**Product**
A four-axis SCARA robot arm for picking, placing and small assembly.

**Who needs it and why**
- Factories that run their own small assembly cells, and repair the robots themselves.
- They want a light arm that one person can install.

**Work**
- Payload 4 kg, reach 350 mm.
- Works in to 130 mm from the base axis; at full reach it covers at least 250° round the base.
- Vertical stroke at least 130 mm.
- Tool speed across the table at least 3.5 m/s in mid-swing; lifting 0.9 m/s; tool rotation 2,000°/s.
- Repeatability ±0.15 mm.

**Size and mass**
- At most 13 kg.
- At most 500 mm high with the arm stretched forward.
- Foot within 180 × 150 mm.

**Must fit**
- Table: four M8 bolts on 120 × 110 mm; two 6 mm dowels 114 mm apart across the width, 5.5 mm behind the middle of the bolt pattern.
- Existing grippers: a round 16 mm shaft, at least 25 mm of it free, with a locating flat and a passage of at least 9 mm.
- At the arm: two 4 mm air lines, one 6 mm air line and a 15-pin signal connector, all fed from the base.
- The operator's separate control cabinet: 230 V, 800 W of motors in all.

**Environment and safety**
- Indoors, IP22.
- The load must not sink when power fails; staff must be able to release it by hand.

**Ownership**
- Position is kept through a year switched off.
- Any batteries are changed from outside, without losing position.
- Motors and wearing parts are replaceable on site with hand tools.

**Business**
- 500 a year.
- Middle price class: cost matters, but not ahead of accuracy and repair.

The designer's answer:

**What the payload asks of each joint**

Of the drives, gravity loads mainly the lift. The shaft and 4 kg weigh about 42 N. The two arm joints fight inertia: stretched out, the payload alone is 4 × 0.35² = 0.49 kg m² about the shoulder.

I split the reach into 197 + 153 mm. Two equal links of 175 mm would raise the payload's inertia about the elbow by 31% (175²/153²), and the elbow has the smaller drive. With the elbow turning ±145°, the shaft comes in to 113 mm from the base axis. The shoulder turns ±140°.

At 415°/s and 659°/s, the stretched tool moves at 7.24 × 0.35 + 11.5 × 0.153 = 4.3 m/s.

**Shoulder and elbow without backlash**

A planetary gearbox with 3 arcminutes of play would let the tool wander 0.3 mm at 350 mm. I therefore use strain wave reducers, size 20 at the shoulder and size 17 at the elbow. The flexspline is held and the circular spline is the output, which gives 51:1.

- Shoulder: a 400 W motor of 1.27 N m gives 1.27 × 51 × 0.7 = 45 N m, more than the 33 N m at which the reducer is rated. The reducer's peak is 73 N m. I estimate 58 N m with both joints at full speed and 4 kg, still to be tested.
- Elbow: 200 W and 0.64 N m give 23 N m against a rated 16 N m; the peak is 34 N m.

The elbow motor could stand in the base and drive through a belt, but that belt would add stretch. On the elbow axis its 0.85 kg adds only 0.85 × 0.197² = 0.03 kg m² to the shoulder.

**One shaft that lifts and turns**

A separate screw beside a splined shaft needs a second column and a carriage. A ball screw spline puts both grooves in one hollow 16 mm shaft with an 11 mm bore. The price is coupling: to turn at one height, both nuts must turn together.

- Lift: 100 W, 28 to 42 teeth, lead 16 mm. 0.32 N m × 1.5 × 2π / 0.016 m × 0.8 = 150 N rated; the peak is 450 N.
- Rotation: 100 W through 16:48 and 18:60 teeth, 10:1 in all, for 3 N m rated and 5 N m peak. A single stage from 16 teeth would need a 160-tooth wheel, 153 mm across, in an arm 108 mm wide.

A 3GT belt bears 20 N per mm of width, so the last one, 15 mm wide, is good for 300 N. The motor could give 8 N m, but that would pull 8 / 0.02865 = 279 N and leave only 7% in hand, on a belt that also keeps the load from screwing itself down. The controller therefore limits the drive to 5 N m, which pulls 5 / 0.02865 = 175 N. The other two belts are 10 mm wide.

With power off, the payload puts 40 × 0.016 / 2π / 1.5 = 0.07 N m on the lift motor, and its brake holds 0.32 N m. The rotation motor needs a brake too, or the shaft would screw itself down through the locked lift nut. A button on the arm releases both. It needs 24 V, which a power cut would take away, so a battery unit of 24 V and 1.2 Ah comes with the robot, to be fitted in the cabinet; the parts list lacks it so far. It feeds the button alone, so the brakes still close when the power fails.

**Castings, sheet and one moulding**

Base, inner link and outer arm frame are sand cast in A356 and milled. At 500 a year this gives hollow, ribbed shapes from cheap patterns, and only the seats need accuracy. It asks for draft, fillets and stock on the seats. In the base, one bore centres both motor flange and reducer. The link lies on its faced underside while its elbow seat is bored, which keeps the axes parallel.

Twelve M3 screws on a 62 mm circle carry the shoulder torque: 73 / 0.031 = 2.4 kN. At 2.2 kN preload each and a friction of 0.15, they hold 4 kN. The eight that hold the motor flange, on 82 mm, have less in hand: 1.8 kN of 2.6 kN.

The arm cover is moulded in PC-ABS, 2.5 mm thick, because its turret, ledges and screw flutes would take many pieces in sheet. It parts at the rim and needs no slides; the few cross holes are drilled. Panels and brackets are laser-cut sheet. Pulleys are turned and hobbed, in aluminium where they are large and in steel where small.

**End stops that rely on braking**

An M8 screw head under each moving part meets a urethane buffer 3° past the working range. With the shoulder alone at full speed, arm and payload carry about 25 J, too much for these buffers. Toward the ends the controller must therefore lower the speed to what a shorted motor can still stop. I expect at most 2 J at a buffer, to be tested.

The lift has 3 mm of overrun at each end before it meets rubber or urethane.

**Cables over the top**

Motors fill both joint axes, so the leads can't pass through them. A 31 mm conduit runs from the back of the base to a swivel over the elbow. I estimate 190° of twist over 0.66 m, or 290° per metre; the leads are specified for 360°.

The conduit limits folding. The sum of shoulder and elbow angles stays within ±170° until the shaft is 60 mm down, then within ±220°, which keeps the shaft off the base.

**Remembering position**

All four encoders are absolute and multi-turn, each with its own lithium cell. 2.4 Ah / 40 µA is 60,000 hours, self-discharge aside. The cells sit on a side plate with four screws. With the cabinet on, a change would open a base with 230 V in it, so it is done with the cabinet off. A capacitor for each encoder then holds its count for about 80 minutes (0.33 F × 0.6 V / 40 µA). The shoulder's is on the junction board in the base; the other three are in the arm, and also serve while its plugs are apart.

**Assembly and service**

The shoulder drive is lowered into the base, then come reducer, link and the outer arm, which is built on the bench. The cover goes over the shaft, and the user panel closes it. The base is closed last.

For service, ten screws free the user panel. It lifts 90 mm, which brings two harness plugs into the open. Four more screws free the cover, whose 31 mm turret clears the 28 mm top collar. Belts are tensioned by sliding the motor plates and the idler's holder in slots.

**Check against the brief**

- Reach: met, 350 mm. Inner radius: met, 113 mm. Swing: met, 280°. Stroke: met, 150 mm, at a table's edge; missed on the bare table, where 116 mm are left, less what the gripper reaches below the shaft; missed too where the joint angles add up to more than 170°, as at most the lower 90 mm are left there. Does the buyer need more there? It would take another way for the conduit.
- Payload: the lift's 150 N suffice for 42 N; the shoulder's 58 N m, of 73, is to be tested; the elbow's load is still to be worked out against its 34 N m.
- Speeds: 4.3 m/s, 1.02 m/s and 2,400°/s by calculation, to be tested. They ask up to 5,700 rpm of the motors. Lifting and turning together can ask 6,300 rpm, so such moves may be slower.
- Repeatability: to be tested.
- Mass: met, about 11.4 kg. I estimate 0.5 kg more for leads and conduit, 11.9 kg in all, which one person can lift and which leaves 1.1 kg for a riser. Foot: met, 160 × 132 mm.
- Height: met, 440 mm stretched forward, which leaves 60 mm for a riser. How high the conduit bows when the arm swings back is to be tried.
- Table pattern: met, 120 × 110 mm, dowels 114 mm apart and 5.5 mm back. Tool shaft: met, 16 mm with a flat, an 11 mm bore and 28 mm free. Air lines and signals: met, two of 4 mm, one of 6 mm and 15 pins.
- Supply: met, 400 + 200 + 100 + 100 = 800 W at 230 V.
- IP22: to be tested. The turret is open at the top and relies on a lip, a felt ring and a drain.
- Holding the load: met while the belts are whole, 0.32 N m against 0.07. Hand release: met, but in a full power cut only once the battery unit is in the parts list and fitted. The two brakes draw 0.6 A, which the battery's 1.2 Ah can feed for about an hour.
- Position memory: met on the cells' capacity. Battery change from outside: met with the cabinet off, if it takes no more than 80 minutes.
- Site repair: met with hand tools, but unevenly. The shoulder motor comes out only after link and reducer, the elbow motor only with the outer arm off the link, and belts round the shaft need the shaft drawn. A dummy shaft must follow it into each nut, or the balls fall out; the parts list has no dummy shafts yet.
- Cost: not costed; it needs quotes at 500 a year, first for motors, reducers and ball screw spline.

Weak spots:
- At full stroke the shaft ends 34 mm below the mounting face. On the bare table 150 − 34 = 116 mm are left, not 130, and a gripper takes off what it reaches below the shaft. A riser 14 mm higher than that reach must come with the robot. Above 500 − 440 = 60 mm it would make the robot too high, so grippers that reach down more than 46 mm need the table's edge. The buyer must say if there are any.
- With the shaft right down, full speed puts 4 × 64 = 256 N on its end, which bends it at least 1.2 mm over 195 mm, and more if the payload's centre lies lower. The controller must lower the speed as the shaft goes down; how far is to be worked out, also for the 256 × 0.195 = 50 N m on the spline nut.
- Both brakes sit at the motors, so if any of the three belts fails, the load sinks. At the limit of 5 N m the last rotation belt bears 300 / 175 = 1.7 times its pull, but bulky tools turn more slowly. Whether the nuts need brakes of their own must be settled before release.

**On the bare table and folded, the arm still lacks stroke**

For the table, a riser has to be worked out: its height for the buyer's grippers, how it is bolted and located between table and foot, and whether it holds the base stiffly enough. It holds up the release. For the folded arm, another way for the conduit has to clear the raised shaft at every fold, without more twist in the leads. The model below has neither.

design.py (build123d, millimetres) builds the pieces and their assembly, and ends with product, the parts list, where each made piece names the folder of its shop programs. Its other words: bodies: what moves as one, the first standing still; joins: how the copies of a body hold; joints: a tree, each at 0 in the pose drawn; couples: gears, screws, belts and cables; cables: drawn only; order: each copy with the way it comes from, and how far; show: about six seconds of the product at work; stands: false if it is held, hung or bolted down; mounted: what a wall, door or bench holds; yearly: how many are made in a year; spec: the ratings, loads, sizes and flows of such a product; drives: what moves each axis; tools: tool points with their payload; unit: two parts of one bought reducer or screw; tolerances: datums, sizes and fits that matter, by piece. Part 1 of 4:

FILE: design.py
"""Four-axis SCARA robot: 350 mm reach, 4 kg payload. J1 stands on the origin and the arm points along -x."""

import math
from functools import cache
from typing import NamedTuple

from build123d import *


# ---------------------------------------------------------------- axes and levels
INNER, OUTER = 197, 153  # J1 to J2, J2 to the shaft
LINK_Z, LINK_H = 144.5, 36
ARM_Z, ARM_H = 190, 35
COVER_Z, COVER_H = ARM_Z + ARM_H, 135.5
J1_RANGE, J2_RANGE, J4_RANGE = 140, 145, 360
# The controller keeps J1 + J2 within RAISED_FOLD, either way, until the shaft is DUCK under its top: so the top collar stays 15 clear of the conduit, whichever way that bows.
# Lower down it passes under the conduit, and FULL_FOLD keeps the shaft off the base.
RAISED_FOLD, FULL_FOLD, DUCK = 170, 220, 60
STROKE, STROKE_UP = 150, 2  # 3 mm of overrun lie between each end and its cushion
FIT, LEAD_IN, PRESS = 0.04, 0.5, 0.04  # off a spigot's diameter; chamfer of a seat; interference
PITCH = {3: 0.5, 4: 0.7, 8: 1.25}
CLEAR = {3: 3.4, 4: 4.5}
SINK = {3: 6.72, 4: 8.96}  # heads to ISO 10642
CLINCH_HOLE, WASHER_H, LOCK_H, LUG_T, NUT_H = 4.2, 0.8, 0.5, 0.8, 3.2  # M3 clinch nut; M4 plain washer, serrated washer, ring lug and nut


# ---------------------------------------------------------------- strain wave units and servos
class Reducer(NamedTuple):
    """A hat-type strain wave unit; z = 0 is the face of the flexspline's rim, and the motor's face lies deck behind it."""
    ring_d: float
    ring_h: float
    ring_pcd: float
    output_d: float
    output_h: float
    output_pcd: float
    bore: float
    deck: float

    @property
    def diaphragm_d(self):
        """Inside this the flexspline swashes, and its seat is relieved; the O-ring lies outside, on the clamped rim."""
        return self.output_d - 2

    @property
    def output_seal(self):
        return self.bore + 3

    @property
    def generator_top(self):
        return LARGE.shaft_l - self.deck


SHOULDER, ELBOW = Reducer(90, 21.5, 82, 70, 28.5, 62, 50, 13), Reducer(79, 19, 71, 60, 26, 54, 42, 12)  # sizes 20 and 17
RATIO = 51  # flexspline held, circular spline driven
RING_GRIP, FLEX_WALL, BRIM_T, ROLLER_Z, DIAPHRAGM_RELIEF = 13, 0.6, 2.5, 10, 1
RING_ANGLES, OUTPUT_ANGLES = range(0, 360, 30), range(15, 360, 30)
SOCKET, FLOOR_T = 6, 12  # the output's socket in the link, the link's floor
CAP_SEAL, CORD, GROOVE_W, GROOVE_H = 47, 1.5, 2, 1.15  # bore of the cap's O-ring; cord and groove of all
WASHER_D, WASHER_T, WASHER_PCD = 27, 3, 20
SHOULDER_Z = LINK_Z + SOCKET - SHOULDER.output_h
ELBOW_Z = LINK_Z + LINK_H - SOCKET + ELBOW.output_h


class Servo(NamedTuple):
    """An AC servo with the usual square flange."""
    side: float
    corner_d: float
    pilot_d: float
    pilot_h: float
    pcd: float
    angles: tuple
    flange_t: float
    shaft_d: float
    shaft_l: float
    encoder_d: float
    encoder_h: float
    key: tuple  # to DIN 6885 A: wide, long, its middle from the flange, depth of its seat


LARGE = Servo(60, 80, 50, 3, 70, (45, 135, 225, 315), 7, 14, 30, 42, 18, (5, 12, 22, 3))  # 200 and 400 W
SMALL = Servo(40, 54, 30, 2.5, 46, (45, 225), 6, 8, 25, 34, 20, (3, 16, 13, 1.8))  # 100 W, with the 3 mm key that such servos have
SHOULDER_BODY, ELBOW_BODY, SMALL_BODY, BRAKED_BODY = 68, 52, 49, 75
SHAFT_FLAT = 0.5
# Tongues of the plugs, wide and high: none goes into the socket of another
POWER_PLUG, ENCODER_PLUG, BRAKE_PLUG, POWER_COUPLER, SIGNAL_COUPLER = (8, 6), (9, 3.5), (6.5, 6.5), (23, 6), (26, 4.5)
TONGUE_L, PLUG_L, SOCKET_L, SOCKET_WALL, LATCH_W, BARB = 5, 10, 7, 1.5, 3, 0.5

# ---------------------------------------------------------------- base
BARREL_R, BASE_TOP, BOX_HALF, BOX_TOP, BASE_REAR, BLEND_R, BASE_WALL = 51, 142.5, 43, 132, 108, 40, 6
FOOT_T, FOOT_HALF, FOOT_CHAMFER, FOOT_CORNER = 10.5, 66, 16, 12
FOOT_BOLTS = [(x, y) for x in (-30, 90) for y in (-55, 55)]  # four M8 on 120 x 110
SPOT_SINK = (20, 140, 5.8)  # a flat cone breaks the edges of each bolt's spot face and hole: across, its angle, height of its tip
FOOT_DOWELS = [(35.5, -57), (35.5, 57)]
RELIEFS, RELIEF_H = [(-7, 27.5), (43.5, 68)], 3
BASE_DRAFT, CAST_FILLET = 1.2, 3
BASE_LUG_R = 64
ZERO_MARK = (5, 4, 1.5)  # wide, high, deep
GAUGE_W, GAUGE_DEEP, GAUGE_H = 4, 3, 8  # slots across each joint that take one gauge blade at its zero
FLANGE_PCD, FLANGE_GRIP = 82, 9
FLANGE_ANGLES = [a + b for a in range(0, 360, 90) for b in (-15, 15)]
DECK_Z, BASE_DECK_T, REAR_WALL, LEDGE_H = SHOULDER_Z - SHOULDER.deck, 10, 10, 12
SEAL_D, SEAL_H = 24, 6
FLOOR_OPENING, FLOOR_RECESS, RECESS_H, BOTTOM_T = (-30, 92, 27, 6), (-41, 103, 38, 12), 4.5, 1.5  # from x, to x, half width, corner
BOTTOM_SCREWS = [(x, y) for x in (-18, 88) for y in (-32.5, 32.5)]
REAR_HALF, REAR_LOW, REAR_HIGH, REAR_T = 42, 4, 130, 2
REAR_OPENING, REAR_STOCK = (34, 12, 124.5), 2  # milled: half width, from z, to z
REAR_SCREWS = [(y, z) for y in (-38, 38) for z in (8, 38, 96, 126)]
REAR_ELBOW_Z, MAIN_Z, MAIN_HOLE, MAIN_PITCH, MAIN_FLANGE_T = 102.5, 32, 31, 31, 3
REAR_AIR = [(-21, 61.5), (-6, 61.5), (9, 61.5)]  # places across the panel
REAR_DSUB, REAR_EARTH, BASE_EARTH = (26, 69), (-26.5, 24), (48.5, 0, DECK_Z - BASE_DECK_T / 2)  # the D-sub stands upright, with room for a hood of 33 x 16.5
BLOCK_AT, BLOCK_SIZE, BLOCK_FOOT, BLOCK_STUDS = (-7, 76.5), (32, 13, 13), 2.5, [(-20.5, 0), (20.5, 0)]  # the earth block behind the rear panel
BLOCK_WAYS = [(5 * k - 12.5, z) for z in (3, -3) for k in range(6)]  # its terminals: the lower row, then the upper
HATCH_X, HATCH_Z, HATCH_SIZE, HATCH_PITCH, HATCH_T, HATCH_SUNK = 67.5, 73.5, (46, 75), (35, 65), 2, 1.5
HATCH_WINDOW, HOLDER_SIZE, HOLDER_BASE, HOLDER_STUDS = (33, 59), (32, 55, 31), 1.5, [(0, -15), (0, 15)]
CELL_D, CELL_L, CELL_PLACES = 14.5, 50.5, [(x, z) for x in (-8.6, 8.6) for z in (9.6, 24.3)]  # size AA to IEC 60086
BOARD_X, BOARD_SIDE, BOARD_R, BOARD_T, BOARD_PITCH, STANDOFF_H = 64, 48, 3, 1.6, 39, 8
BOARD_SOCKETS = {"J1": (17, 0), **{f"J{k + 2}": (2, 8 * k - 12) for k in range(4)}, "J6": (-19.5, 0), "J7": (-9, 19)}

# ---------------------------------------------------------------- inner link
HUB_R, TIP_R, LINK_PARTING, LINK_DRAFT = 43, 39, 9.5, 1.2
BEAM_HALF, BEAM_CHAMFER, BEAM_UNDERCUT = (41.5, 37.8), (6, 7), 1.5
LINK_WALL, LINK_RIBS, WELL_D = 5, (-92, -125), 61
CAP_D, CAP_T, CAP_SPIGOT, CAP_PCD = 85, 4.5, 5, 76
LID_D, LID_T, LID_PCD, GREASE_H = 77, 3, 68, 7.5
CORNERS = (45, 135, 225, 315)
PLUG_Z = {"base": 132, "hub": 23.5, "tip": 25}
INDEX_PAD = (45.5, 10, 19)  # reach, width, height
LINK_LUG, LINK_LUG_H = (47, 56), 8

# ---------------------------------------------------------------- stops of J1 and J2: a bolt's head under the moving link, a urethane buffer on each end of a cast lug
STOP_BOLT, STOP_HEAD_D, STOP_BOLT_L, STOP_BOSS_R = 8, 13, 12, 8.5  # ISO 4762, class 12.9
BUFFER_D, BUFFER_L, BUFFER_STUD, OVERRUN = 8, 10, 6, 3  # on an M3 stud; met so many degrees past the range
LUG_STOCK, LUG_CUTTER = 3, 4  # degrees of casting that are milled off each end of a lug, and the cutter


class Stop(NamedTuple):
    """Radii are from the joint's axis, at x; heights are in the piece that has the lug."""
    x: float
    limit: float
    bolt_r: float
    buffer_r: float
    buffer_z: float
    cut: tuple  # across the lug's end: from radius, to radius, floor

    @property
    def angle(self):
        """Of the lug's ends."""
        return 180 - self.limit - OVERRUN - math.degrees(math.asin((BUFFER_L + STOP_HEAD_D / 2) / self.bolt_r))

    @property
    def cast_angle(self):
        return round(self.angle + LUG_STOCK)

    def beside(self, side, r, off, z):
        """A point that lies off one end of the lug."""
        return Vector(r, side * off, z).rotate(Axis.Z, side * self.angle) + Vector(self.x, 0)

    def cuts(self):
        *radii, floor = self.cut
        return [[self.beside(side, r, LUG_CUTTER / 2, floor) for r in radii] for side in (-1, 1)]

    def taps(self):
        return {f"buffer {k}": Holes([tuple(self.beside(side, self.buffer_r, 0, self.buffer_z))], "tap", 3, BUFFER_STUD + 1, tuple(Vector(0, side).rotate(Axis.Z, side * self.angle)))
                for k, side in enumerate((-1, 1), 1)}


J1_STOP = Stop(0, J1_RANGE, BARREL_R + 2 + STOP_HEAD_D / 2, 58, BASE_TOP - 3.5, (70, 53.5, BOX_TOP + 0.5))  # the head runs 2 clear of the cast barrel
J2_STOP = Stop(-INNER, J2_RANGE, 52.5, 51, LINK_H + 4.5, (60, 44, LINK_H))

# ---------------------------------------------------------------- outer arm; x from J2, z from its underside
PLAN = ([(9, 17, 32), (-148, 0, 46)], [520, 520, 110])  # corner circles and the arcs between them
PLAN_NOSE, PLAN_REAR = -194, 43  # its ends
ARM_DRAFT, ARM_WALL, ARM_FLOOR, TUB, BOSS_R = 1.2, 5, 4.5, (-121, -45), 4.5
CHANNEL_HALF, CHANNEL_Z, NOSE_BORE, SPLINE_SEAT, STOP_BOSS_H = 30, 12, 66, 6, 14
BELT_ROOM = 2.5  # milled free behind the belts of J4
NOSE_GAP = 26  # milled through the sill between the nose's bore and the tub, which leaves its ends 2 thick
RING_SEAT, MOTOR_POCKET, POCKET_CORNER = ELBOW_Z - ARM_Z, 64, 8.5
NUT_D, NUT_FLANGE_D, NUT_FLANGE_T, NUT_PCD, LEAD = 48, 64, 6.5, 56, 16  # ball screw spline 1616
SPLINE_D, SPLINE_L, SPLINE_TOP, SPLINE_PCD = 35, 50, 21.5, 26
SCREW_D, SCREW_L, SCREW_BOTTOM, SCREW_PCD = 32, 40, 36.5, 25
SPLINE_RING, SCREW_RING = (-9, 10), (-6.5, 14.5)  # the nuts' bearings, from the seats of their flanges
NUT_FLOAT = 0.2  # a side: the screw nut finds its place on the shaft before its screws are tightened
SPLINE_ANGLES, SIX = range(30, 360, 60), range(0, 360, 60)
SHAFT_D, SHAFT_BORE, SHAFT_L, SHAFT_Z, TOOL_FLAT = 16, 11, 318, 114, (9, 10, 1)  # flat: from the end, long, deep
TRACK_R, TRACK_AT = 1.5, 8.4
NUT_COVER, EAR_R, EAR_T, EAR_ANGLES = [(25.5, 6.5), (24.5, 7), (24.5, 12.5), (19, 19)], 29.5, 2.5, (0, 120, 240)


class Collar(NamedTuple):
    d: float
    h: float
    screw: int
    offset: float
    seat: float
    screw_z: float
    recess: tuple  # in its top: across, deep
    z: float


TOP_COLLAR, LOW_COLLAR, SLIT = Collar(28, 10, 3, 10.7, 3, 4.5, (17.8, 3), SHAFT_Z + SHAFT_L - 10), Collar(29, 13, 4, 11, 4.5, 5.5, (24, 3), 142), 1.2
SNAP_WIRE, COLLAR_CUSHION_T = 1.6, 4.5  # a ring to DIN 7993 A 16 in the top collar's recess, a urethane washer in the lower one's
CUSHION_R, CUSHION_T, CUSHION_GAP, CUSHION_WALL = 17.7, 4, 0.5, 2  # the cap over the screw nut
CUSHION_LAND, CUSHION_FALL, LIP_R, LIP_T = 12.5, 2, SHAFT_D / 2 - 0.15, 1  # its top falls away from the collar's landing to a gutter; its lip grips the shaft
FELT = (2 * (TRACK_AT - TRACK_R), 22, CUSHION_T - LIP_T)  # free bore, outside and thickness of the wiper under the lip: it reaches the floor of the ball tracks
GT_PITCH, GT_DEPTH, GT_FLOOR_R, GT_FLANK, GT_CORD, GT_BACK = 3, 1.14, 0.85, 20, 0.38, 1.26  # the 3GT groove; the belt's cord and its back, over the pulley's tips


class Pulley(NamedTuple):
    """A toothed pulley for 3GT belts; low and high bound its teeth."""
    teeth: int
    low: float
    high: float

    @property
    def pitch_r(self):
        return self.teeth * GT_PITCH / math.tau

    @property
    def r(self):
        return self.pitch_r - GT_CORD

    @property
    def root_r(self):
        return self.r - GT_DEPTH

    @property
    def h(self):
        return self.high - self.low


def centres(a, b, length):
    """How far apart two pulleys stand in a belt of that pitch length."""
    free = length - math.pi * (a.pitch_r + b.pitch_r)
    return (free + math.sqrt(free**2 - 8 * (a.pitch_r - b.pitch_r) ** 2)) / 4


def beyond(start, span, y):
    """The point at that y which lies span behind start."""
    return start[0] + math.sqrt(span**2 - (y - start[1]) ** 2), y


# A 3GT belt bears 20 N a mm of width. At the drives' peaks these pull 72, 65 and 175 N of 200, 200 and 300
LIFT_PULLEY, SCREW_PULLEY, LIFT_BELT = Pulley(28, 38.5, 49.5), Pulley(42, 32.5, 50), (276, 10)
ROLL_PULLEY, IDLER_PULLEY, FIRST_BELT = Pulley(16, 6.5, 17.5), Pulley(48, 6.5, 17.5), (183, 10)
IDLER_PINION, SPLINE_PULLEY, SECOND_BELT = Pulley(18, 18.5, 34.5), Pulley(60, 18.5, 34.5), (246, 15)
QUILL = (-OUTER, 0)
LIFT = beyond(QUILL, centres(SCREW_PULLEY, LIFT_PULLEY, LIFT_BELT[0]), 23)
IDLER = beyond(QUILL, centres(SPLINE_PULLEY, IDLER_PINION, SECOND_BELT[0]), -16)
ROLL = beyond(IDLER, centres(IDLER_PULLEY, ROLL_PULLEY, FIRST_BELT[0]), -24)
IDLER_ANGLE = math.degrees(math.atan2(IDLER[1], IDLER[0] + OUTER))
PULLEY_WEB, PULLEY_BORE, PULLEY_WELL = 4, 18, 48
GUIDE_T, LARGE_GUIDE, SMALL_GUIDE = 1, (22, 29), (12, 18.5)  # bore and outside of the pulley flanges
LIFT_HUB_D, LIFT_HUB_FLATS, LIFT_HUB_H = 16, 14, 15.5  # under the teeth, for the brake
LIFT_BOSS_D, LIFT_BOSS_H, LIFT_SET_Z = 20, 7.5, 3.5  # over the teeth, for the set screws
ROLL_HUB_H, ROLL_SET_Z = 10, (3, 7.5)
PLATE_T, POST_H, SLOT_TRAVEL, LOBE_R = 5, 20, 4, 4.5
ROLL_TAUT = (ROLL[0] + SLOT_TRAVEL / 2, ROLL[1])  # the roll pulley with its plate drawn to the end of the slots
ROLL_SEAT, ROLL_RECESS = 26, (-62, -17, -47.5, 8.5, 6)  # its floor; from x, to x, from y, to y, corner
ROLL_SCREWS, LIFT_POSTS = [(-27, -41), (-41, 2)], [(-30, 39), (-102, 40), (-40, 12.5)]
BRAKE_D, BRAKE_H, BRAKE_PCD, BRAKE_GRIP, BRAKE_ANGLES, BRAKE_DROP = 45, 13.5, 38, 5.5, (60, 180, 300), 20
BEARING, BEARING_Z, SPACER_H, IDLER_SHOULDER = (8, 19, 6), 3, 4, 11  # 698: bore, outside, width
HOLDER_D, HOLDER_H, HOLDER_T, HOLDER_SLOTS, CLIP_D, CLIP_T = 25, 22, 3, [(-12, -28.5), (-19, 25)], 20, 1
CLIP_LUG, IDLER_WASHER = 4.1, (4.2, 10, 2)  # the circlip's lugs, to DIN 472; bore, outside and thickness of the washer that turns 0.9 inside them
HOUSING_H, HOUSING_FOOT, HOUSING_WINDOW, HOUSING_TURN = 22, 6, 16, 12
HOUSING_SCREWS, HOUSING_DOWELS = [(x, s * y) for x, y in ((6, 36.5), (25, 36)) for s in (-1, 1)], [(15.5, -36.5), (15.5, 36.5)]
HOUSING_ANGLES = [HOUSING_TURN + a for a in SPLINE_ANGLES]
ARM_EARTH = (-113.5, 39)

# ---------------------------------------------------------------- cover; x from J2, z from its rim
COVER_WALL, COVER_INSET, COVER_DRAFT = 2.5, 2, 0.6
CREASE = [(-200, 32), (-173, 51.5), (-133, 75), (-113, 84), (-84, 95), (-54, 103), (-26, 109), (50, 114.5)]
HUMP = {75: ([(9, 17, 28.2), (-95, 22, 24)], [400, 160, 400, 106.2]), 140: ([(10, 16, 26), (-78, 18, 18)], [400, 160, 400, 105])}
KNEE, SLOPE, CREASE_R, HUMP_R = -25.5, 15, 2.5, 4
ROOT_R = COVER_WALL / 2  # in the corners where hump and turret meet the skirt
TURRET, TURRET_BORE = [(21.2, 40), (18.5, 88), (17.7, 89), (17.5, 97)], 31
TURRET_WELL, WELL_MOUTH = [(19.4, 40.5), (19.8, 82)], 17.6  # the turret runs on down and seals on the cushion over the screw nut
WEEP_D, WEEP_Z, WEEP_NOTCH = 4, 45.3, (-189, -175, 3.2)  # drips leave the turret over the nose, by a sill 0.7 under the gutter and 2.7 under the lip; from x, to x, half width
COVER_SCREWS = [(x, s * y) for x, y in ((-164, 37.4), (-2, 45.1)) for s in (-1, 1)]
FLUTE_R, FLUTE_OUT, FLUTE_WALL, FLUTE_LEAN = 6, 2.6, 2.3, 0.1
WINDOWS = [(-91.5, -37.5, 24.5, 3), (-45, -10, 21, 3), (-25, 23.5, 30.5, 14)]  # under the user panel
PANEL_T, PANEL_HALF, PANEL_REAR, PANEL_SLOPE_L, PANEL_CORNERS, BEND_R = 1.5, 34.5, 33, 78.5, (20, 21), 1.5
PANEL_Z, PANEL_GAP = COVER_H - PANEL_T, 0.6  # it lies flush in the roof
SPRUE_X, SPRUE_HOLE_D = -95.5, 4.5  # the gate lies on the ledge under the user panel, inside the gasket, and is drilled out
GASKET_W, GASKET_T, GASKET_ROOM, LEDGE_T, INSERT_D, INSERT_L = 3, 1.5, 1, 2.5, 4, 4
SLOPE_SCREWS, TOP_SCREWS = [(s, k * y) for s, y in ((72.5, 13), (6.5, 26.5)) for k in (-1, 1)], [(27.5, -16), (27.5, 16)]  # down the slope, across
PANEL_AIR, PANEL_LAMP, PANEL_BUTTON, PANEL_DSUB, PANEL_EARTH = [(28, -16), (43, -16), (58, -16)], (22.5, -1.5), (18, 12.5), (51, 8), (8, 0)
FITTING_THREAD, FITTING_IN, FITTING_NUT, DSUB_CUTOUT, DSUB_PITCH = 10, 12, 2.5, (19, 10), 25  # M10 x 0.75; D-sub shell E
BRACKET_T, BRACKET_HALF, BRACKET_Y, BRACKET_NOTCH = 2, 17, (22, 32, 41.5), (9, 7)  # top edge, leg, foot edge
BRACKET_FEET, BRACKET_TOPS, BRACKET_WINDOW = [(-13, 38.5), (13, 38.5)], [(-12, 26.5), (12, 26.5)], (14, 60)
FITTED_X, TIE_Z, TIE_LOOP, TIE_STRAP = 12, 110.5, (7, 13.6), (2.5, 1)  # what a bracket carries lies so far ahead of J2; the tie round the arm's leads: inside it, and its strap
BRAKE_SOCKET, BRAKE_EAR, BRAKE_EAR_SCREWS = (-24, 26.5, 71), (4.5, 13.5), (3.5, 10)  # its mouth, on the far bracket; thickness and height of its ear
HOLD_UP_AT, HOLD_UP_SIZE, HOLD_UP_HOLES, HOLD_UP_STANDOFF = (-6, 66), (28, 48), (-20, 9), 6  # x and z of the board on the near bracket; its screws, up from its middle

# ---------------------------------------------------------------- the hanger that ends the conduit's leads; x from J2, z from the user panel's underside
HANGER_T, HANGER_X, HANGER_HALF, HANGER_H, HANGER_TONGUE = 1.5, (-23.5, 21.5), 19.5, 45, (KNEE + 0.3, 14)  # the tongue butts against the panel's knee: its end, half its width
BUNDLE_D, CLAMP_D, CLAMP_W, CLAMP_Z, CLAMP_TAB, CLAMP_SCREW_X, CLAMP_HOLE = 18.4, 22, 12, -13, 1.6, -17, 7.1  # a P-clip to DIN 3016, size 18, shut on the packed leads; on an M4 clinch standoff
COUPLER_X, COUPLER_Y, COUPLER_Z, COUPLER_L, COUPLER_PITCH, COUPLER_EAR = sum(HANGER_X) / 2, 10.5, -HANGER_H - 5.5, 14, 36, 4.5  # mouths and length of the two sockets in its shelf; their screws and ears

# ---------------------------------------------------------------- conduit
CONDUIT_D, TUBE_D, TUBE_BORE, GLAND_THREAD, GLAND_STUB, LOCKNUT_H = 31, 27, 23, 32, 15, 4  # M32 x 1.5
SWIVEL_RING, SWIVEL_H, TOP_RISE, TOP_BEND, TOP_CUFF = (44, 7), 22, 18, 34, (45, 33, 41.5)  # cuff: start, length, diameter
SWIVEL_RIBS = (3.5, 6, 8.5)
REAR_LEG, REAR_BEND, REAR_CUFF, REAR_FLANGE, REAR_STUB = 146, 32, (47, 38, 38), (45, 8), 10
ARCH = [(139, 300, 104), (86, 379, 144), (-3, 414.5, 172)]  # x, z, heading
SWIVEL_Z = COVER_Z + PANEL_Z + PANEL_T + SWIVEL_RING[1]

UP, DOWN, NEAR, FAR, REAR, FRONT = (0, 0, 1), (0, 0, -1), (0, -1, 0), (0, 1, 0), (1, 0, 0), (-1, 0, 0)
ON, UNDER = (Align.CENTER, Align.CENTER, Align.MIN), (Align.CENTER, Align.CENTER, Align.MAX)


# ================================================================ sketches and features
def tan(degrees):
    return math.tan(math.radians(degrees))


def polar(d, angles, centre=(0, 0)):
    return [(centre[0] + d / 2 * math.cos(math.radians(a)), centre[1] + d / 2 * math.sin(math.radians(a))) for a in angles]


def grid(w, h):
    return [(x * w / 2, y * h / 2) for x in (-1, 1) for y in (-1, 1)]


def level(points, z, centre=(0, 0)):
    return [(centre[0] + x, centre[1] + y, z) for x, y in points]


def polygon(points):
    return Face(Wire.make_polygon(points))


def chamfered(points):
    """The corners of a profile; a third number breaks that corner by so much."""
    corners = []
    for before, here, after in zip([points[-1], *points], points, [*points[1:], points[0]]):
        p = Vector(*here[:2])
        corners += [tuple(p + (Vector(*q[:2]) - p).normalized() * here[2])[:2] for q in (before, after)] if len(here) > 2 else [here]
    return corners


def section(points):
    """Half the section of a round piece, from (radius, z)."""
    return polygon([(r, 0, z) for r, z in chamfered(points)])


def tube(bore, outside, low, high, edge=()):
    return [(bore / 2, low, *edge), (outside / 2, low, *edge), (outside / 2, high, *edge), (bore / 2, high, *edge)]


def rounded(x0, x1, half, corner):
    face = polygon([(x0, -half), (x1, -half), (x1, half), (x0, half)])
    return face.fillet_2d(corner, face.vertices())


def hexagon(flats):
    return polygon(polar(flats / math.cos(math.pi / 6), SIX))


def sector(inner, outer, angle):
    a, b = polar(2 * outer, (-angle, 0, angle)), polar(2 * inner, (angle, 0, -angle))
    return Face(Wire([Edge.make_three_point_arc(*a), Edge.make_line(a[2], b[0]), Edge.make_three_point_arc(*b), Edge.make_line(b[2], a[0])]))


def oval(corners, bulges, inset=0):
    """A plan of tangent arcs, symmetric about x: corner circles (x, y, radius), and the radii of the arcs from each to the next."""
    circles = [(Vector(x, y), r) for x, y, r in corners]
    circles += [(Vector(c.X, -c.Y), r) for c, r in circles[::-1] if c.Y]
    sides = []
    for (a, ra), (b, rb), big in zip(circles, circles[1:] + circles[:1], bulges):
        span, way = (b - a).length, (b - a).normalized()
        along = ((big - ra) ** 2 - (big - rb) ** 2 + span**2) / (2 * span)
        centre = a + way * along + Vector(-way.Y, way.X) * math.sqrt((big - ra) ** 2 - along**2)
        sides.append(Edge.make_three_point_arc(*[centre + (c - centre).normalized() * (big - inset) for c in (a, (a + b) / 2, b)]))
    return Face(Wire([e for s, n in zip(sides, sides[1:] + sides[:1]) for e in (s, Edge.make_tangent_arc(s @ 1, s % 1, n @ 0))]))


def wrap(circles):
    """The outline of a band round circles (x, y, radius) that are listed anticlockwise."""
    spans = []
    for (x, y, r), (u, v, s) in zip(circles, circles[1:] + circles[:1]):
        normal = math.degrees(math.atan2(v - y, u - x) - math.acos((r - s) / math.hypot(u - x, v - y)))
        spans.append(Edge.make_line(*polar(2 * r, [normal], (x, y)), *polar(2 * s, [normal], (u, v))))
    return Face(Wire([e for s, n in zip(spans, spans[1:] + spans[:1]) for e in (s, Edge.make_tangent_arc(s @ 1, s % 1, n @ 0))]))


def toothed(pulley):
    """The outline of a pulley: 3GT grooves with a round floor, and lands between them."""
    centre, lean = pulley.root_r + GT_FLOOR_R, math.radians(GT_FLANK)
    foot, way = Vector(centre - GT_FLOOR_R * math.sin(lean), GT_FLOOR_R * math.cos(lean)), Vector(math.cos(lean), math.sin(lean))
    lip = foot + way * (math.sqrt(foot.dot(way) ** 2 + pulley.r**2 - foot.length**2) - foot.dot(way))
    other, step = lambda p: Vector(p.X, -p.Y), 360 / pulley.teeth
    tooth = [Edge.make_line(other(lip), other(foot)), Edge.make_three_point_arc(other(foot), (pulley.root_r, 0), foot), Edge.make_line(foot, lip),
             Edge.make_three_point_arc(lip, polar(2 * pulley.r, [step / 2])[0], other(lip).rotate(Axis.Z, step))]
    return Face(Wire([edge.rotate(Axis.Z, k * step) for k in range(pulley.teeth) for edge in tooth]))


def gauge_slot(start, end):
    """Along x, with round ends."""
    return wrap([(start, 0, GAUGE_W / 2), (end, 0, GAUGE_W / 2)])


class Holes(NamedTuple):
    """Like holes. kind: drill, tap, ream, pocket (milled), bore (H7, with a lead-in) or groove (for an O-ring of bore d)."""
    at: list
    kind: str
    d: float
    depth: float
    out: tuple = UP  # the way they open
    through: bool = False
    sink: float = 0  # diameter of a countersink
    pilot: float = 0  # depth of the tap drill, where it runs on

    @property
    def drilled(self):
        return self.pilot or self.depth + (0 if self.through or self.kind != "tap" else 3 * PITCH[self.d])

    def profile(self):
        r, sink = self.d / 2, self.sink / 2 or (self.d / 2 + LEAD_IN) * (self.kind == "bore")
        if self.kind == "groove":
            return tube(self.d, self.d + 2 * GROOVE_W, -self.depth, 0)
        mouth = [(0, 1), (sink + 1, 1), (r, r - sink)] if sink else [(0, 0), (r, 0)]
        core = [(r - PITCH[self.d] / 2, -self.depth), (r - PITCH[self.d] / 2, -self.drilled)] if self.drilled > self.depth else []
        return [*mouth, (r, -self.depth), *core, (0, -self.drilled)]

    def seats(self, above=0):
        return [Plane(p, z_dir=self.out).offset(above).location for p in self.at]


def cut(*groups):
    """Takes holes out of the part that is being built."""
    for holes in groups:
        with Locations(*holes.seats()):
            add(Solid.revolve(section(holes.profile()), 360, Axis.Z), mode=Mode.SUBTRACT)


def clearance(points, z, screw, depth, **more):
    return Holes(level(points, z), "drill", CLEAR[screw], depth, through=True, **more)


def seat_buffers(stop):
    """Mills the ends of the lug in the part that is being built, and taps them."""
    for start, end in stop.cuts():
        add(Solid.extrude(Pos(Z=start.Z) * wrap([(p.X, p.Y, LUG_CUTTER / 2) for p in (start, end)]), (0, 0, 2 * BUFFER_D)), mode=Mode.SUBTRACT)
    cut(*stop.taps().values())


def turned(points, *holes):
    with BuildPart() as piece:
        revolve(section(points), Axis.Z)
        cut(*holes)
    return piece.part


def plate(outline, thickness, *holes):
    with BuildPart() as piece:
        extrude(outline, thickness, dir=UP)
        cut(*holes)
    return piece.part


# ================================================================ base
HATCH_Y = -BOX_HALF + HATCH_SUNK
HATCH = Plane((HATCH_X, HATCH_Y, HATCH_Z), x_dir=REAR, z_dir=NEAR)
BACK = Plane((BASE_REAR, 0, 0), x_dir=(0, 1, 0), z_dir=REAR)
BASE_HOLES = {
    "flange seat": Holes([(0, 0, BASE_TOP)], "bore", SHOULDER.ring_d, BASE_TOP - DECK_Z),  # pilots the motor flange and the reducer alike
    "flange screws": Holes(level(polar(FLANGE_PCD, FLANGE_ANGLES), DECK_Z), "tap", 3, BASE_DECK_T, through=True),
    "spot faces": Holes(level(FOOT_BOLTS, FOOT_T + 1), "drill", 17, 3.8),
    "foot bolts": Holes(level(FOOT_BOLTS, 0), "drill", 9, FOOT_T, DOWN, True),
    "dowels": Holes(level(FOOT_DOWELS, 0), "ream", 6, FOOT_T, DOWN, True),
    "bottom screws": Holes(level(BOTTOM_SCREWS, RECESS_H), "tap", 4, LEDGE_H - RECESS_H, DOWN, True),
    "panel screws": Holes([(BASE_REAR, y, z) for y, z in REAR_SCREWS], "tap", 3, 7, REAR),
    "hatch screws": Holes([(HATCH_X + x, HATCH_Y, HATCH_Z + z) for x, z in grid(*HATCH_PITCH)], "tap", 3, BASE_WALL - HATCH_SUNK, NEAR, True),
    "transport lock": Holes([(0, -BARREL_R + 0.4, PLUG_Z["base"])], "tap", 4, BARREL_R - SHOULDER.ring_d / 2, NEAR, True, SINK[4]),
}
BASE_GAUGE = (SHOULDER.ring_d / 2 - GAUGE_W, BASE_LUG_R + GAUGE_W)
EARTH_HOLES = {"spot face": Holes([Vector(BASE_EARTH) + (3, 0, 0)], "drill", 17, 3, REAR), "earth screw": Holes([BASE_EARTH], "tap", 4, 8, REAR)}


@cache
def base_plan(inset=0, rear=BASE_REAR):
    with BuildSketch() as plan:
        Circle(BARREL_R - inset)
        Rectangle(rear, 2 * (BOX_HALF - inset), align=(Align.MIN, Align.CENTER))
        fillet(plan.vertices().filter_by_position(Axis.X, 1, BARREL_R), BLEND_R + inset)
    return plan.face()


def wedge(top, rear):
    """What lies under a face that falls away from the parting by the draft, on the +y side."""
    reach = FOOT_HALF + 10
    return Solid.extrude(polygon([(-reach, 0, 0), (-reach, reach, 0), (-reach, reach, top - reach * tan(BASE_DRAFT)), (-reach, 0, top)]), (reach + rear, 0, 0))


@cache
def base_body():
    """The base's outside as cast; it parts on y = 0."""
    nose, side = -BARREL_R - 0.6, FOOT_HALF - FOOT_CHAMFER
    foot = polygon([(nose, 0), (BASE_REAR, 0), (BASE_REAR, FOOT_HALF), (nose + 1 + FOOT_CHAMFER, FOOT_HALF), (nose + 1, side)])
    foot = foot.fillet_2d(FOOT_CORNER, [foot.vertices().group_by(Axis.Y)[-1].sort_by(Axis.X)[-1]])
    lug = sector(BARREL_R - 5, BASE_LUG_R, J1_STOP.cast_angle)
    along_wall = lambda e: e.center().Y > 1 and e.center().X < BASE_REAR - 1
    with BuildPart() as body:
        extrude(base_plan(), BOX_TOP + 1, dir=UP)
        add(wedge(BOX_TOP, BASE_REAR), mode=Mode.INTERSECT)
        fillet(body.faces().sort_by(Axis.Z)[-1].edges().filter_by(along_wall), CAST_FILLET)
        add(wedge(FOOT_T, BASE_REAR))
        fillet(body.edges().filter_by(lambda e: along_wall(e) and abs(e.center().Z - FOOT_T) < 2 and e.center().Y < FOOT_HALF and e.center().X > nose), CAST_FILLET + 1)
        Cylinder(BARREL_R, BASE_TOP, align=ON)
        extrude(Pos(Z=BOX_TOP - 5) * lug.fillet_2d(CAST_FILLET, lug.vertices().group_by(Axis.X)[-1]), BASE_TOP - BOX_TOP + 5, dir=UP)
        extrude(foot, BASE_TOP, dir=UP, mode=Mode.INTERSECT)
        mirror(about=Plane.XZ)
    return body.part


def rear_opening(stock=0):
    half, low, high = REAR_OPENING
    return BACK * Pos(0, (low + high) / 2) * rounded(stock - half, half - stock, (high - low) / 2 - stock, 5.5)


@cache
def base_room(prints=0):
    """The hollow that the core leaves, with its openings in the deck, the floor and the rear wall."""
    with BuildPart() as room:
        extrude(Pos(Z=LEDGE_H) * base_plan(BASE_WALL, BASE_REAR - REAR_WALL), BOX_TOP - BASE_WALL - LEDGE_H, dir=UP)
        fillet(room.edges().filter_by(lambda e: e.bounding_box().size.Z < 0.1 and e.center().X < BASE_REAR - REAR_WALL - 1), CAST_FILLET)
        with Locations((0, 0, DECK_Z - BASE_DECK_T)):
            Cylinder(BARREL_R - 1, BASE_TOP, align=ON, mode=Mode.SUBTRACT)
        with BuildSketch(Plane.XY.offset(DECK_Z - BASE_DECK_T)):
            Rectangle(LARGE.side + 5, LARGE.side + 5)
            Circle(LARGE.corner_d / 2 + 2.5, mode=Mode.INTERSECT)
        extrude(amount=BASE_DECK_T + 5)
        extrude(Pos(Z=LEDGE_H) * rounded(*FLOOR_OPENING), LEDGE_H + prints, dir=DOWN)
        extrude(Pos(X=-REAR_WALL) * rear_opening(REAR_STOCK), REAR_WALL + prints, dir=REAR)
    return room.part


def make_base():
    with BuildPart() as base:
        add(base_body())
        add(base_room(), mode=Mode.SUBTRACT)
        extrude(rounded(*FLOOR_RECESS), RECESS_H, dir=UP, mode=Mode.SUBTRACT)
        extrude(rear_opening(), REAR_WALL + 1, dir=(-1, 0, 0), mode=Mode.SUBTRACT)
        extrude(Pos(Z=BASE_TOP) * gauge_slot(*BASE_GAUGE), GAUGE_DEEP, dir=DOWN, mode=Mode.SUBTRACT)
        for x0, x1 in RELIEFS:
            with Locations(((x0 + x1) / 2, 0)):
                Box(x1 - x0, 2 * FOOT_HALF, RELIEF_H, align=ON, mode=Mode.SUBTRACT)
        with BuildSketch(HATCH):
            RectangleRounded(HATCH_SIZE[0] + 2, HATCH_SIZE[1] + 2, 5.5)
        extrude(amount=2 * HATCH_SUNK, mode=Mode.SUBTRACT)
        with BuildSketch(HATCH):
            RectangleRounded(*HATCH_WINDOW, 5.5)
        extrude(amount=-BASE_WALL, mode=Mode.SUBTRACT)
        wide, high, deep = ZERO_MARK
        with BuildSketch(Plane.XZ.offset(BARREL_R - deep)):
            with Locations((0, BASE_TOP)):
                SlotOverall(2 * high, wide, rotation=90)
        extrude(amount=deep, mode=Mode.SUBTRACT)
        cut(*BASE_HOLES.values(), *EARTH_HOLES.values())
        d, angle, tip = SPOT_SINK
        with Locations(*FOOT_BOLTS):
            add(Solid.revolve(section([(0, tip), (d / 2, tip + d / 2 / tan(angle / 2)), (d / 2, FOOT_T + 1), (0, FOOT_T + 1)]), 360, Axis.Z), mode=Mode.SUBTRACT)
        seat_buffers(J1_STOP)
    return base.part


FLANGE_R, FLANGE_T, SEAL_TOP = (SHOULDER.ring_d - FIT) / 2, SHOULDER.deck, SHOULDER.deck - DIAPHRAGM_RELIEF
MOTOR_FLANGE = [(8, LARGE.pilot_h + 0.3), (LARGE.pilot_d / 2, LARGE.pilot_h + 0.3), (LARGE.pilot_d / 2, 0, LEAD_IN), (FLANGE_R, 0, LEAD_IN), (FLANGE_R, FLANGE_T, 0.3),
                (SHOULDER.diaphragm_d / 2, FLANGE_T, 0.3), (SHOULDER.diaphragm_d / 2, SEAL_TOP), (SEAL_D / 2, SEAL_TOP, LEAD_IN), (SEAL_D / 2, SEAL_TOP - SEAL_H), (8, SEAL_TOP - SEAL_H)]
FLANGE_HOLES = {
    "O-ring groove": Holes([(0, 0, FLANGE_T)], "groove", SHOULDER.output_d, GROOVE_H),
    "counterbores": Holes(level(polar(FLANGE_PCD, FLANGE_ANGLES), FLANGE_T), "drill", 6, FLANGE_T - FLANGE_GRIP),
    "flange screws": clearance(polar(FLANGE_PCD, FLANGE_ANGLES), FLANGE_GRIP, 3, FLANGE_GRIP),
    "reducer screws": Holes(level(polar(SHOULDER.ring_pcd, RING_ANGLES), FLANGE_T), "tap", 3, 8),
    "motor screws": Holes(level(polar(LARGE.pcd, LARGE.angles), 0), "tap", 4, 8.2, DOWN),
}


def make_motor_flange():
    return turned(MOTOR_FLANGE, *FLANGE_HOLES.values())


@cache
def washer_blank():
    with BuildSketch() as blank:
        Circle(WASHER_D / 2)
        Circle(CLEAR[4] / 2, mode=Mode.SUBTRACT)
        with Locations(*polar(WASHER_PCD, (90, 270))):
            Circle(CLEAR[3] / 2, mode=Mode.SUBTRACT)
    return blank.face()


def make_generator_washer():
    return plate(washer_blank(), WASHER_T)


BOARD_HOLES = [(BOARD_X + x, y) for x, y in grid(BOARD_PITCH, BOARD_PITCH)]


@cache
def bottom_blank():
    x0, x1, half, corner = FLOOR_RECESS
    with BuildSketch() as blank:
        add(rounded(x0 + 0.5, x1 - 0.5, half - 0.5, corner))
        with Locations(*BOTTOM_SCREWS):
            Circle(CLEAR[4] / 2, mode=Mode.SUBTRACT)
    return blank.face()


BOTTOM_HOLES = {"standoffs": Holes(level(BOARD_HOLES, BOTTOM_T), "drill", CLINCH_HOLE, BOTTOM_T, through=True)}


def make_bottom_plate():
    return plate(bottom_blank(), BOTTOM_T, *BOTTOM_HOLES.values())


@cache
def dsub_cutout():
    with BuildSketch() as cutout:
        RectangleRounded(*DSUB_CUTOUT, 2)
        with GridLocations(DSUB_PITCH, 0, 2, 1):
            Circle(1.6)
    return cutout.sketch


@cache
def rear_blank():
    with BuildSketch() as blank:
        with Locations((0, REAR_LOW)):
            RectangleRounded(2 * REAR_HALF, REAR_HIGH - REAR_LOW, 3, align=(Align.CENTER, Align.MIN))
        for points, d in ((REAR_SCREWS, CLEAR[3]), (REAR_AIR, FITTING_THREAD + 0.3), ([(0, REAR_ELBOW_Z)], GLAND_THREAD + 0.4), ([(0, MAIN_Z)], MAIN_HOLE)):
            with Locations(*points):
                Circle(d / 2, mode=Mode.SUBTRACT)
        with Locations(REAR_DSUB):
            add(dsub_cutout(), rotation=90, mode=Mode.SUBTRACT)
    return blank.face()


REAR_HOLES = {
    "clinch nuts": Holes(level(grid(MAIN_PITCH, MAIN_PITCH), REAR_T, (0, MAIN_Z)), "drill", CLINCH_HOLE, REAR_T, through=True),
    "earth stud": Holes(level([REAR_EARTH], REAR_T), "drill", 4, REAR_T, through=True),
    "block studs": Holes(level(BLOCK_STUDS, REAR_T, BLOCK_AT), "drill", 3, REAR_T, through=True),
}


def make_rear_panel():
    return plate(rear_blank(), REAR_T, *REAR_HOLES.values())


@cache
def hatch_blank():
    with BuildSketch() as blank:
        RectangleRounded(*HATCH_SIZE, 4.5)
        with GridLocations(*HATCH_PITCH, 2, 2):
            Circle(CLEAR[3] / 2, mode=Mode.SUBTRACT)
    return blank.face()


HATCH_HOLES = {"holder studs": Holes(level(HOLDER_STUDS, HATCH_T), "drill", 3, HATCH_T, through=True)}


def make_side_plate():
    return plate(hatch_blank(), HATCH_T, *HATCH_HOLES.values())


def make_junction_board():
    with BuildPart() as board:
        with BuildSketch():
            RectangleRounded(BOARD_SIDE, BOARD_SIDE, BOARD_R)
            with GridLocations(BOARD_PITCH, BOARD_PITCH, 2, 2):
                Circle(1.6, mode=Mode.SUBTRACT)
        extrude(amount=BOARD_T)
    return board.part


# ================================================================ inner link
TIP, CAP_Z, WELL_Z = (-INNER, 0), LINK_H - CAP_T, SOCKET + FLOOR_T
barrel_r = lambda r, z: r - abs(z - LINK_PARTING) * tan(LINK_DRAFT)
LINK_HOLES = {
    "J1 socket": Holes([(0, 0, 0)], "bore", SHOULDER.output_d, SOCKET, DOWN),
    "J1 O-ring groove": Holes([(0, 0, SOCKET)], "groove", SHOULDER.output_seal, GROOVE_H, DOWN),
    "J1 screws": clearance(polar(SHOULDER.output_pcd, OUTPUT_ANGLES), SOCKET, 3, FLOOR_T, out=DOWN),
    "cap seat": Holes([(0, 0, LINK_H)], "pocket", 2 * HUB_R, CAP_T),
    "J1 grease room": Holes([(0, 0, CAP_Z)], "bore", SHOULDER.bore, CAP_Z - SOCKET, through=True),
    "J1 counterbores": Holes(level(polar(SHOULDER.output_pcd, OUTPUT_ANGLES), CAP_Z), "drill", 6.5, CAP_Z - WELL_Z),
    "cap screws": Holes(level(polar(CAP_PCD, CORNERS), CAP_Z), "tap", 3, 7),
    "J2 socket": Holes([(*TIP, LINK_H)], "bore", ELBOW.output_d, SOCKET),
    "J2 O-ring groove": Holes([(*TIP, LINK_H - SOCKET)], "groove", ELBOW.output_seal, GROOVE_H),
    "J2 grease room": Holes([(*TIP, LINK_H - SOCKET)], "pocket", ELBOW.bore, GREASE_H),
    "J2 screws": clearance(polar(ELBOW.output_pcd, OUTPUT_ANGLES, TIP), LINK_H - SOCKET, 3, FLOOR_T),
    "cover seat": Holes([(*TIP, 0)], "pocket", 2 * TIP_R + 0.4, LID_T, DOWN),
    "J2 well": Holes([(*TIP, LID_T)], "pocket", WELL_D, WELL_Z - LID_T, DOWN),
    "cover screws": Holes(level(polar(LID_PCD, CORNERS, TIP), LID_T), "tap", 3, 8, DOWN),
    "stop bolt": Holes([(-J1_STOP.bolt_r, 0, 0)], "tap", STOP_BOLT, STOP_BOLT_L + 2, DOWN),
    "J1 grease plug": Holes([(0, -HUB_R + 0.8, PLUG_Z["hub"])], "tap", 4, 10, NEAR, sink=SINK[4], pilot=HUB_R - SHOULDER.bore / 2),
    "J2 grease plug": Holes([(-INNER, -TIP_R + 0.8, PLUG_Z["tip"])], "tap", 4, 10, NEAR, sink=SINK[4], pilot=TIP_R - ELBOW.bore / 2),
}
HUB_GAUGE, LUG_GAUGE = (HUB_R, INDEX_PAD[0] + GAUGE_W), (LINK_LUG[0] - GAUGE_W - INNER, LINK_LUG[1] + GAUGE_W - INNER)


def beam_section(x, half):
    wide, high = BEAM_CHAMFER
    side = [(half - BEAM_UNDERCUT, 0), (half, LINK_PARTING), (barrel_r(half, LINK_H - high), LINK_H - high), (half - wide, LINK_H)]
    return polygon([(x, y, z) for y, z in side] + [(x, -y, z) for y, z in side[::-1]])


@cache
def link_hollows():
    """The ribbed bays in the link's underside."""
    near, far = (half - BEAM_UNDERCUT - LINK_WALL for half in BEAM_HALF)
    with BuildSketch() as bays:
        Polygon((0, -near), (0, near), (-INNER, far), (-INNER, -far), align=None)
        Circle(HUB_R - 2, mode=Mode.SUBTRACT)
        with Locations(TIP):
            Circle(TIP_R + 3, mode=Mode.SUBTRACT)
        with Locations(*[(x, 0) for x in LINK_RIBS]):
            Rectangle(LINK_WALL - 1, 2 * HUB_R, mode=Mode.SUBTRACT)
        SlotCenterToCenter(2 * J1_STOP.bolt_r, 2 * STOP_BOSS_R, mode=Mode.SUBTRACT)
        fillet(bays.vertices().filter_by(lambda v: abs(v.X + J1_STOP.bolt_r) > 0.1), 5)
    hollows = [Solid.extrude_taper(bay, (0, 0, LINK_H - LINK_WALL), 2) for bay in bays.faces()]
    return [hollow.fillet(CAST_FILLET, hollow.edges().group_by(Axis.Z)[-1]) for hollow in hollows]


@cache
def link_casting():
    reach, wide, high = INDEX_PAD
    lug = sector(*LINK_LUG, J2_STOP.cast_angle)
    with BuildPart() as casting:
        loft([beam_section(0, BEAM_HALF[0]), beam_section(-INNER, BEAM_HALF[1])], ruled=True)
        for x, r in ((0, HUB_R), (-INNER, TIP_R)):
            barrel = section([(0, 0), *[(barrel_r(r, z), z) for z in (0, LINK_PARTING, LINK_H)], (0, LINK_H)])
            revolve(Pos(x, 0) * barrel, Axis((x, 0, 0), UP))
        loft([Pos(Z=z) * rounded(HUB_R - 8, barrel_r(reach, z), barrel_r(wide / 2, z), barrel_r(2, z)) for z in (0, LINK_PARTING, high)], ruled=True)
        extrude(Pos(*TIP, LINK_H) * lug.fillet_2d(CAST_FILLET, lug.vertices()), LINK_LUG_H, taper=2)
        add(link_hollows(), mode=Mode.SUBTRACT)
    return casting.part


def make_inner_link():
    with BuildPart() as link:
        add(link_casting())
        extrude(gauge_slot(*HUB_GAUGE), GAUGE_H, dir=UP, mode=Mode.SUBTRACT)
        extrude(Pos(Z=LINK_H + LINK_LUG_H) * gauge_slot(*LUG_GAUGE), GAUGE_DEEP, dir=DOWN, mode=Mode.SUBTRACT)
        cut(*LINK_HOLES.values())
        seat_buffers(J2_STOP)
    return link.part


CAP_GROOVE = (SHOULDER.bore / 2 - GROOVE_H, -1.5 - GROOVE_W, -1.5)  # radius, from z, to z

LINK_CAP = [(0, -CAP_SPIGOT), (SHOULDER.bore / 2 - FIT, -CAP_SPIGOT, LEAD_IN), (SHOULDER.bore / 2 - FIT, 0), (CAP_D / 2, 0), (CAP_D / 2, CAP_T, 0.8), (0, CAP_T)]
CAP_HOLES = {"screws": clearance(polar(CAP_PCD, CORNERS), CAP_T, 3, CAP_T, sink=SINK[3])}
LID_HOLES = {"screws": clearance(polar(LID_PCD, CORNERS), LID_T, 3, LID_T, sink=SINK[3])}


def make_link_cap():
    with BuildPart() as cap:
        revolve(section(LINK_CAP), Axis.Z)
        revolve(section(tube(2 * CAP_GROOVE[0], SHOULDER.bore, *CAP_GROOVE[1:])), Axis.Z, mode=Mode.SUBTRACT)
        cut(*CAP_HOLES.values())
    return cap.part


def disc(d):
    return Face(Wire.make_circle(d / 2))


def make_link_cover():
    return plate(disc(LID_D), LID_T, *LID_HOLES.values())


# ================================================================ outer arm
AT_IDLER = Pos(*IDLER) * Rot(Z=IDLER_ANGLE)
HOLDER_SCREWS = [tuple((AT_IDLER * Pos(*p)).position)[:2] for p in HOLDER_SLOTS]
FEET = [(x, s * y) for s in (1, -1) for x, y in BRACKET_FEET]
MOTOR_SEAT = RING_SEAT + ELBOW.deck
FRAME_GAUGES = [(PLAN_REAR, PLAN_REAR + GAUGE_W), (PLAN_NOSE - GAUGE_W, PLAN_NOSE)]  # J2 against the link's lug, J4 against the shaft's flat
FRAME_HOLES = {
    "reducer seat": Holes([(0, 0, 0)], "bore", ELBOW.ring_d, RING_SEAT, DOWN),
    "diaphragm relief": Holes([(0, 0, RING_SEAT)], "pocket", ELBOW.diaphragm_d, DIAPHRAGM_RELIEF, DOWN),
    "motor pilot": Holes([(0, 0, RING_SEAT + DIAPHRAGM_RELIEF)], "bore", LARGE.pilot_d, ELBOW.deck - DIAPHRAGM_RELIEF, DOWN, True),
    "O-ring groove": Holes([(0, 0, RING_SEAT)], "groove", ELBOW.output_d, GROOVE_H, DOWN),
    "reducer screws": Holes(level(polar(ELBOW.ring_pcd, RING_ANGLES), RING_SEAT), "tap", 3, 8, DOWN),
    "motor screws": Holes(level(polar(LARGE.pcd, LARGE.angles), RING_SEAT), "tap", 4, ELBOW.deck, DOWN, True),
    "stop bolt": Holes([(-J2_STOP.bolt_r, 0, 0)], "tap", STOP_BOLT, STOP_BOSS_H, DOWN, True),
    "nose": Holes([(*QUILL, ARM_H)], "pocket", NOSE_BORE, ARM_H - SPLINE_SEAT),
    "gap in the sill": Holes([(QUILL[0] + NOSE_BORE / 2, 0, CHANNEL_Z)], "pocket", NOSE_GAP, CHANNEL_Z - SPLINE_SEAT),
    "spline nut seat": Holes([(*QUILL, SPLINE_SEAT)], "bore", NUT_D, SPLINE_SEAT, through=True),
    "spline nut screws": Holes(level(polar(NUT_PCD, SPLINE_ANGLES, QUILL), 0), "tap", 4, SPLINE_SEAT, DOWN, True),
    "nut cover screws": Holes(level(polar(2 * EAR_R, EAR_ANGLES, QUILL), 0), "tap", 4, SPLINE_SEAT, DOWN, True),
    "housing dowels": Holes(level(HOUSING_DOWELS, ARM_H, QUILL), "ream", 2.98, 6),
    "housing screws": Holes(level(HOUSING_SCREWS, ARM_H, QUILL), "tap", 4, 8),
    "drive screws": Holes(level(LIFT_POSTS + HOLDER_SCREWS + [ARM_EARTH], ARM_H), "tap", 4, 10),
    "roll plate screws": Holes(level(ROLL_SCREWS, ROLL_SEAT), "tap", 4, 8),
    "cover and bracket screws": Holes(level(COVER_SCREWS + FEET, ARM_H), "tap", 3, 7),
}


@cache
def frame_tub():
    """The hollow for the J4 belts, with the bosses that stand in it."""
    (x, y), (u, v) = HOLDER_SCREWS
    with BuildPart() as tub:
        for z in (ARM_FLOOR, ARM_H):
            lean = (ARM_H - z) * tan(1.5)
            with BuildSketch(Plane.XY.offset(z)) as plan:
                add(oval(*PLAN, ARM_WALL + lean))
                with Locations((sum(TUB) / 2, 0)):
                    Rectangle(TUB[1] - TUB[0] - 2 * lean, 200, mode=Mode.INTERSECT)
                fillet(plan.vertices(), 5 - lean)
        loft(ruled=True)
        fillet(tub.edges().group_by(Axis.Z)[0], CAST_FILLET)
        extrude(-(Pos(Z=ARM_H) * rounded(-OUTER - 10, TUB[0] + 10, CHANNEL_HALF, 10)), ARM_H - CHANNEL_Z, taper=1.5)
        ribs = [Pos(x, y - 10) * rounded(-20, BOSS_R, BOSS_R + 10, BOSS_R),
                wrap([(u, v, BOSS_R), (LIFT_POSTS[1][0] + 2, 60, BOSS_R), (TUB[0] - 15, 60, BOSS_R), (TUB[0] - 15, CHANNEL_HALF + BOSS_R + 3, BOSS_R)])]
        for rib in ribs:
            extrude(-(Pos(Z=ARM_H) * rib), ARM_H, taper=-1.5, mode=Mode.SUBTRACT)
        extrude(-(Pos(Z=STOP_BOSS_H) * wrap([(-J2_STOP.bolt_r, 0, STOP_BOSS_R - 0.5), (TUB[1] + 10, 0, 11)])), STOP_BOSS_H, taper=-1.5, mode=Mode.SUBTRACT)
    return tub.part


def motor_pocket(stock=0):
    half = MOTOR_POCKET / 2 - stock
    return Pos(Z=MOTOR_SEAT + stock) * rounded(-half, half, half, POCKET_CORNER - stock)


def frame_pockets():
    """The floors of what is milled from above: the roll plate's seat, and the ways of the two roll belts."""
    x0, x1, y0, y1, corner = ROLL_RECESS
    way = lambda *wheels: wrap([(*place, pulley.r + GT_BACK + BELT_ROOM) for place, pulley in wheels])
    return {"roll plate's seat": Pos(0, (y0 + y1) / 2, ROLL_SEAT) * rounded(x0, x1, (y1 - y0) / 2, corner),
            "second belt's way": Pos(Z=SPLINE_PULLEY.low - BELT_ROOM) * way((QUILL, SPLINE_PULLEY), (IDLER, IDLER_PINION)),
            "first belt's way": Pos(Z=ARM_FLOOR) * way((IDLER, IDLER_PULLEY), (ROLL_TAUT, ROLL_PULLEY))}


def make_arm_frame():
    with BuildPart() as frame:
        extrude(oval(*PLAN), ARM_H, taper=ARM_DRAFT)
        add(frame_tub(), mode=Mode.SUBTRACT)
        for floor in (motor_pocket(), *frame_pockets().values()):
            extrude(floor, ARM_H, dir=UP, mode=Mode.SUBTRACT)
        extrude([gauge_slot(*ends) for ends in FRAME_GAUGES], GAUGE_H, dir=UP, mode=Mode.SUBTRACT)
        cut(*FRAME_HOLES.values())
    return frame.part


NUT_COVER_SECTION = [(NUT_D / 2 + 0.05, 0, 0.3), (EAR_R + LOBE_R, 0), (EAR_R + LOBE_R, -EAR_T), (NUT_COVER[0][0], -EAR_T), *[(r, -z) for r, z in NUT_COVER],
                     (SPLINE_D / 2 + 0.3, -NUT_COVER[-1][1]), (SPLINE_D / 2 + 0.3, -3.5), (NUT_D / 2 + 0.05, -3.5)]
NUT_COVER_HOLES = {"screws": clearance(polar(2 * EAR_R, EAR_ANGLES), -EAR_T, 4, EAR_T, out=DOWN)}


@cache
def nut_cover_plan():
    with BuildSketch() as plan:
        Circle(NUT_COVER[0][0] + 0.3)
        with PolarLocations(EAR_R / 2, len(EAR_ANGLES)):
            SlotCenterToCenter(EAR_R, 2 * LOBE_R - 1)
        fillet(plan.vertices().filter_by(lambda v: math.hypot(v.X, v.Y) < NUT_COVER[0][0] + 0.4 and abs(v.Y) > 0.1), 3.2)
    return plan.face()


def make_nut_cover():
    with BuildPart() as cover:
        revolve(section(NUT_COVER_SECTION), Axis.Z)
        extrude(nut_cover_plan(), NUT_COVER[-1][1], dir=DOWN, mode=Mode.INTERSECT)
        cut(*NUT_COVER_HOLES.values())
    return cover.part


HOUSING_HOLES = {
    "nut seat": Holes([(0, 0, HOUSING_H)], "bore", NUT_D + 2 * NUT_FLOAT, HOUSING_H, through=True),
    "nut screws": Holes(level(polar(NUT_PCD, HOUSING_ANGLES), HOUSING_H), "tap", 4, 7),
    "foot screws": clearance(HOUSING_SCREWS, HOUSING_FOOT, 4, HOUSING_FOOT),
    "dowels": Holes(level(HOUSING_DOWELS, HOUSING_FOOT), "ream", 3.02, HOUSING_FOOT, through=True),
}


@cache
def housing_plan():
    (x0, y0), (x1, y1) = HOUSING_SCREWS[1], HOUSING_SCREWS[3]
    with BuildSketch() as plan:
        Circle(NUT_FLANGE_D / 2)
        add(rounded(x0 - LOBE_R, x1 + LOBE_R, y0 + LOBE_R - 0.3, LOBE_R))
        fillet(plan.vertices().filter_by(lambda v: abs(math.hypot(v.X, v.Y) - NUT_FLANGE_D / 2) < 0.01 and v.X < x0 and abs(v.Y) > 1), 4.2)
    return plan.face()


def housing_window():
    """The belt's way out, toward the lift motor."""
    return Rot(Z=HOUSING_TURN) * wrap([(0, 0, NUT_D / 2 + 0.5), (NUT_FLANGE_D, 0, NUT_D / 2 + 0.5)])


def make_nut_housing():
    with BuildPart() as housing:
        extrude(housing_plan(), HOUSING_FOOT, dir=UP)
        Cylinder(NUT_FLANGE_D / 2, HOUSING_H, align=ON)
        extrude(housing_window(), HOUSING_WINDOW, dir=UP, mode=Mode.SUBTRACT)
        cut(*HOUSING_HOLES.values())
    return housing.part


def nut_pulley_section(pulley, sleeve_d, pilot, well_d=0):
    """z = 0 is the face toward the nut, whose sleeve enters the pilot."""
    web = pilot + PULLEY_WEB
    well = [(well_d / 2, pulley.h), (well_d / 2, web)] if well_d else []
    return [(PULLEY_BORE / 2, pilot), (sleeve_d / 2, pilot), (sleeve_d / 2, 0, LEAD_IN), (pulley.r, 0), (pulley.r, pulley.h), *well, (PULLEY_BORE / 2, web)]


SPLINE_PILOT, SCREW_PILOT = SPLINE_TOP - SPLINE_PULLEY.low, SCREW_PULLEY.high - SCREW_BOTTOM
SPLINE_PULLEY_SECTION, SCREW_PULLEY_SECTION = nut_pulley_section(SPLINE_PULLEY, SPLINE_D, SPLINE_PILOT, PULLEY_WELL), nut_pulley_section(SCREW_PULLEY, SCREW_D, SCREW_PILOT)
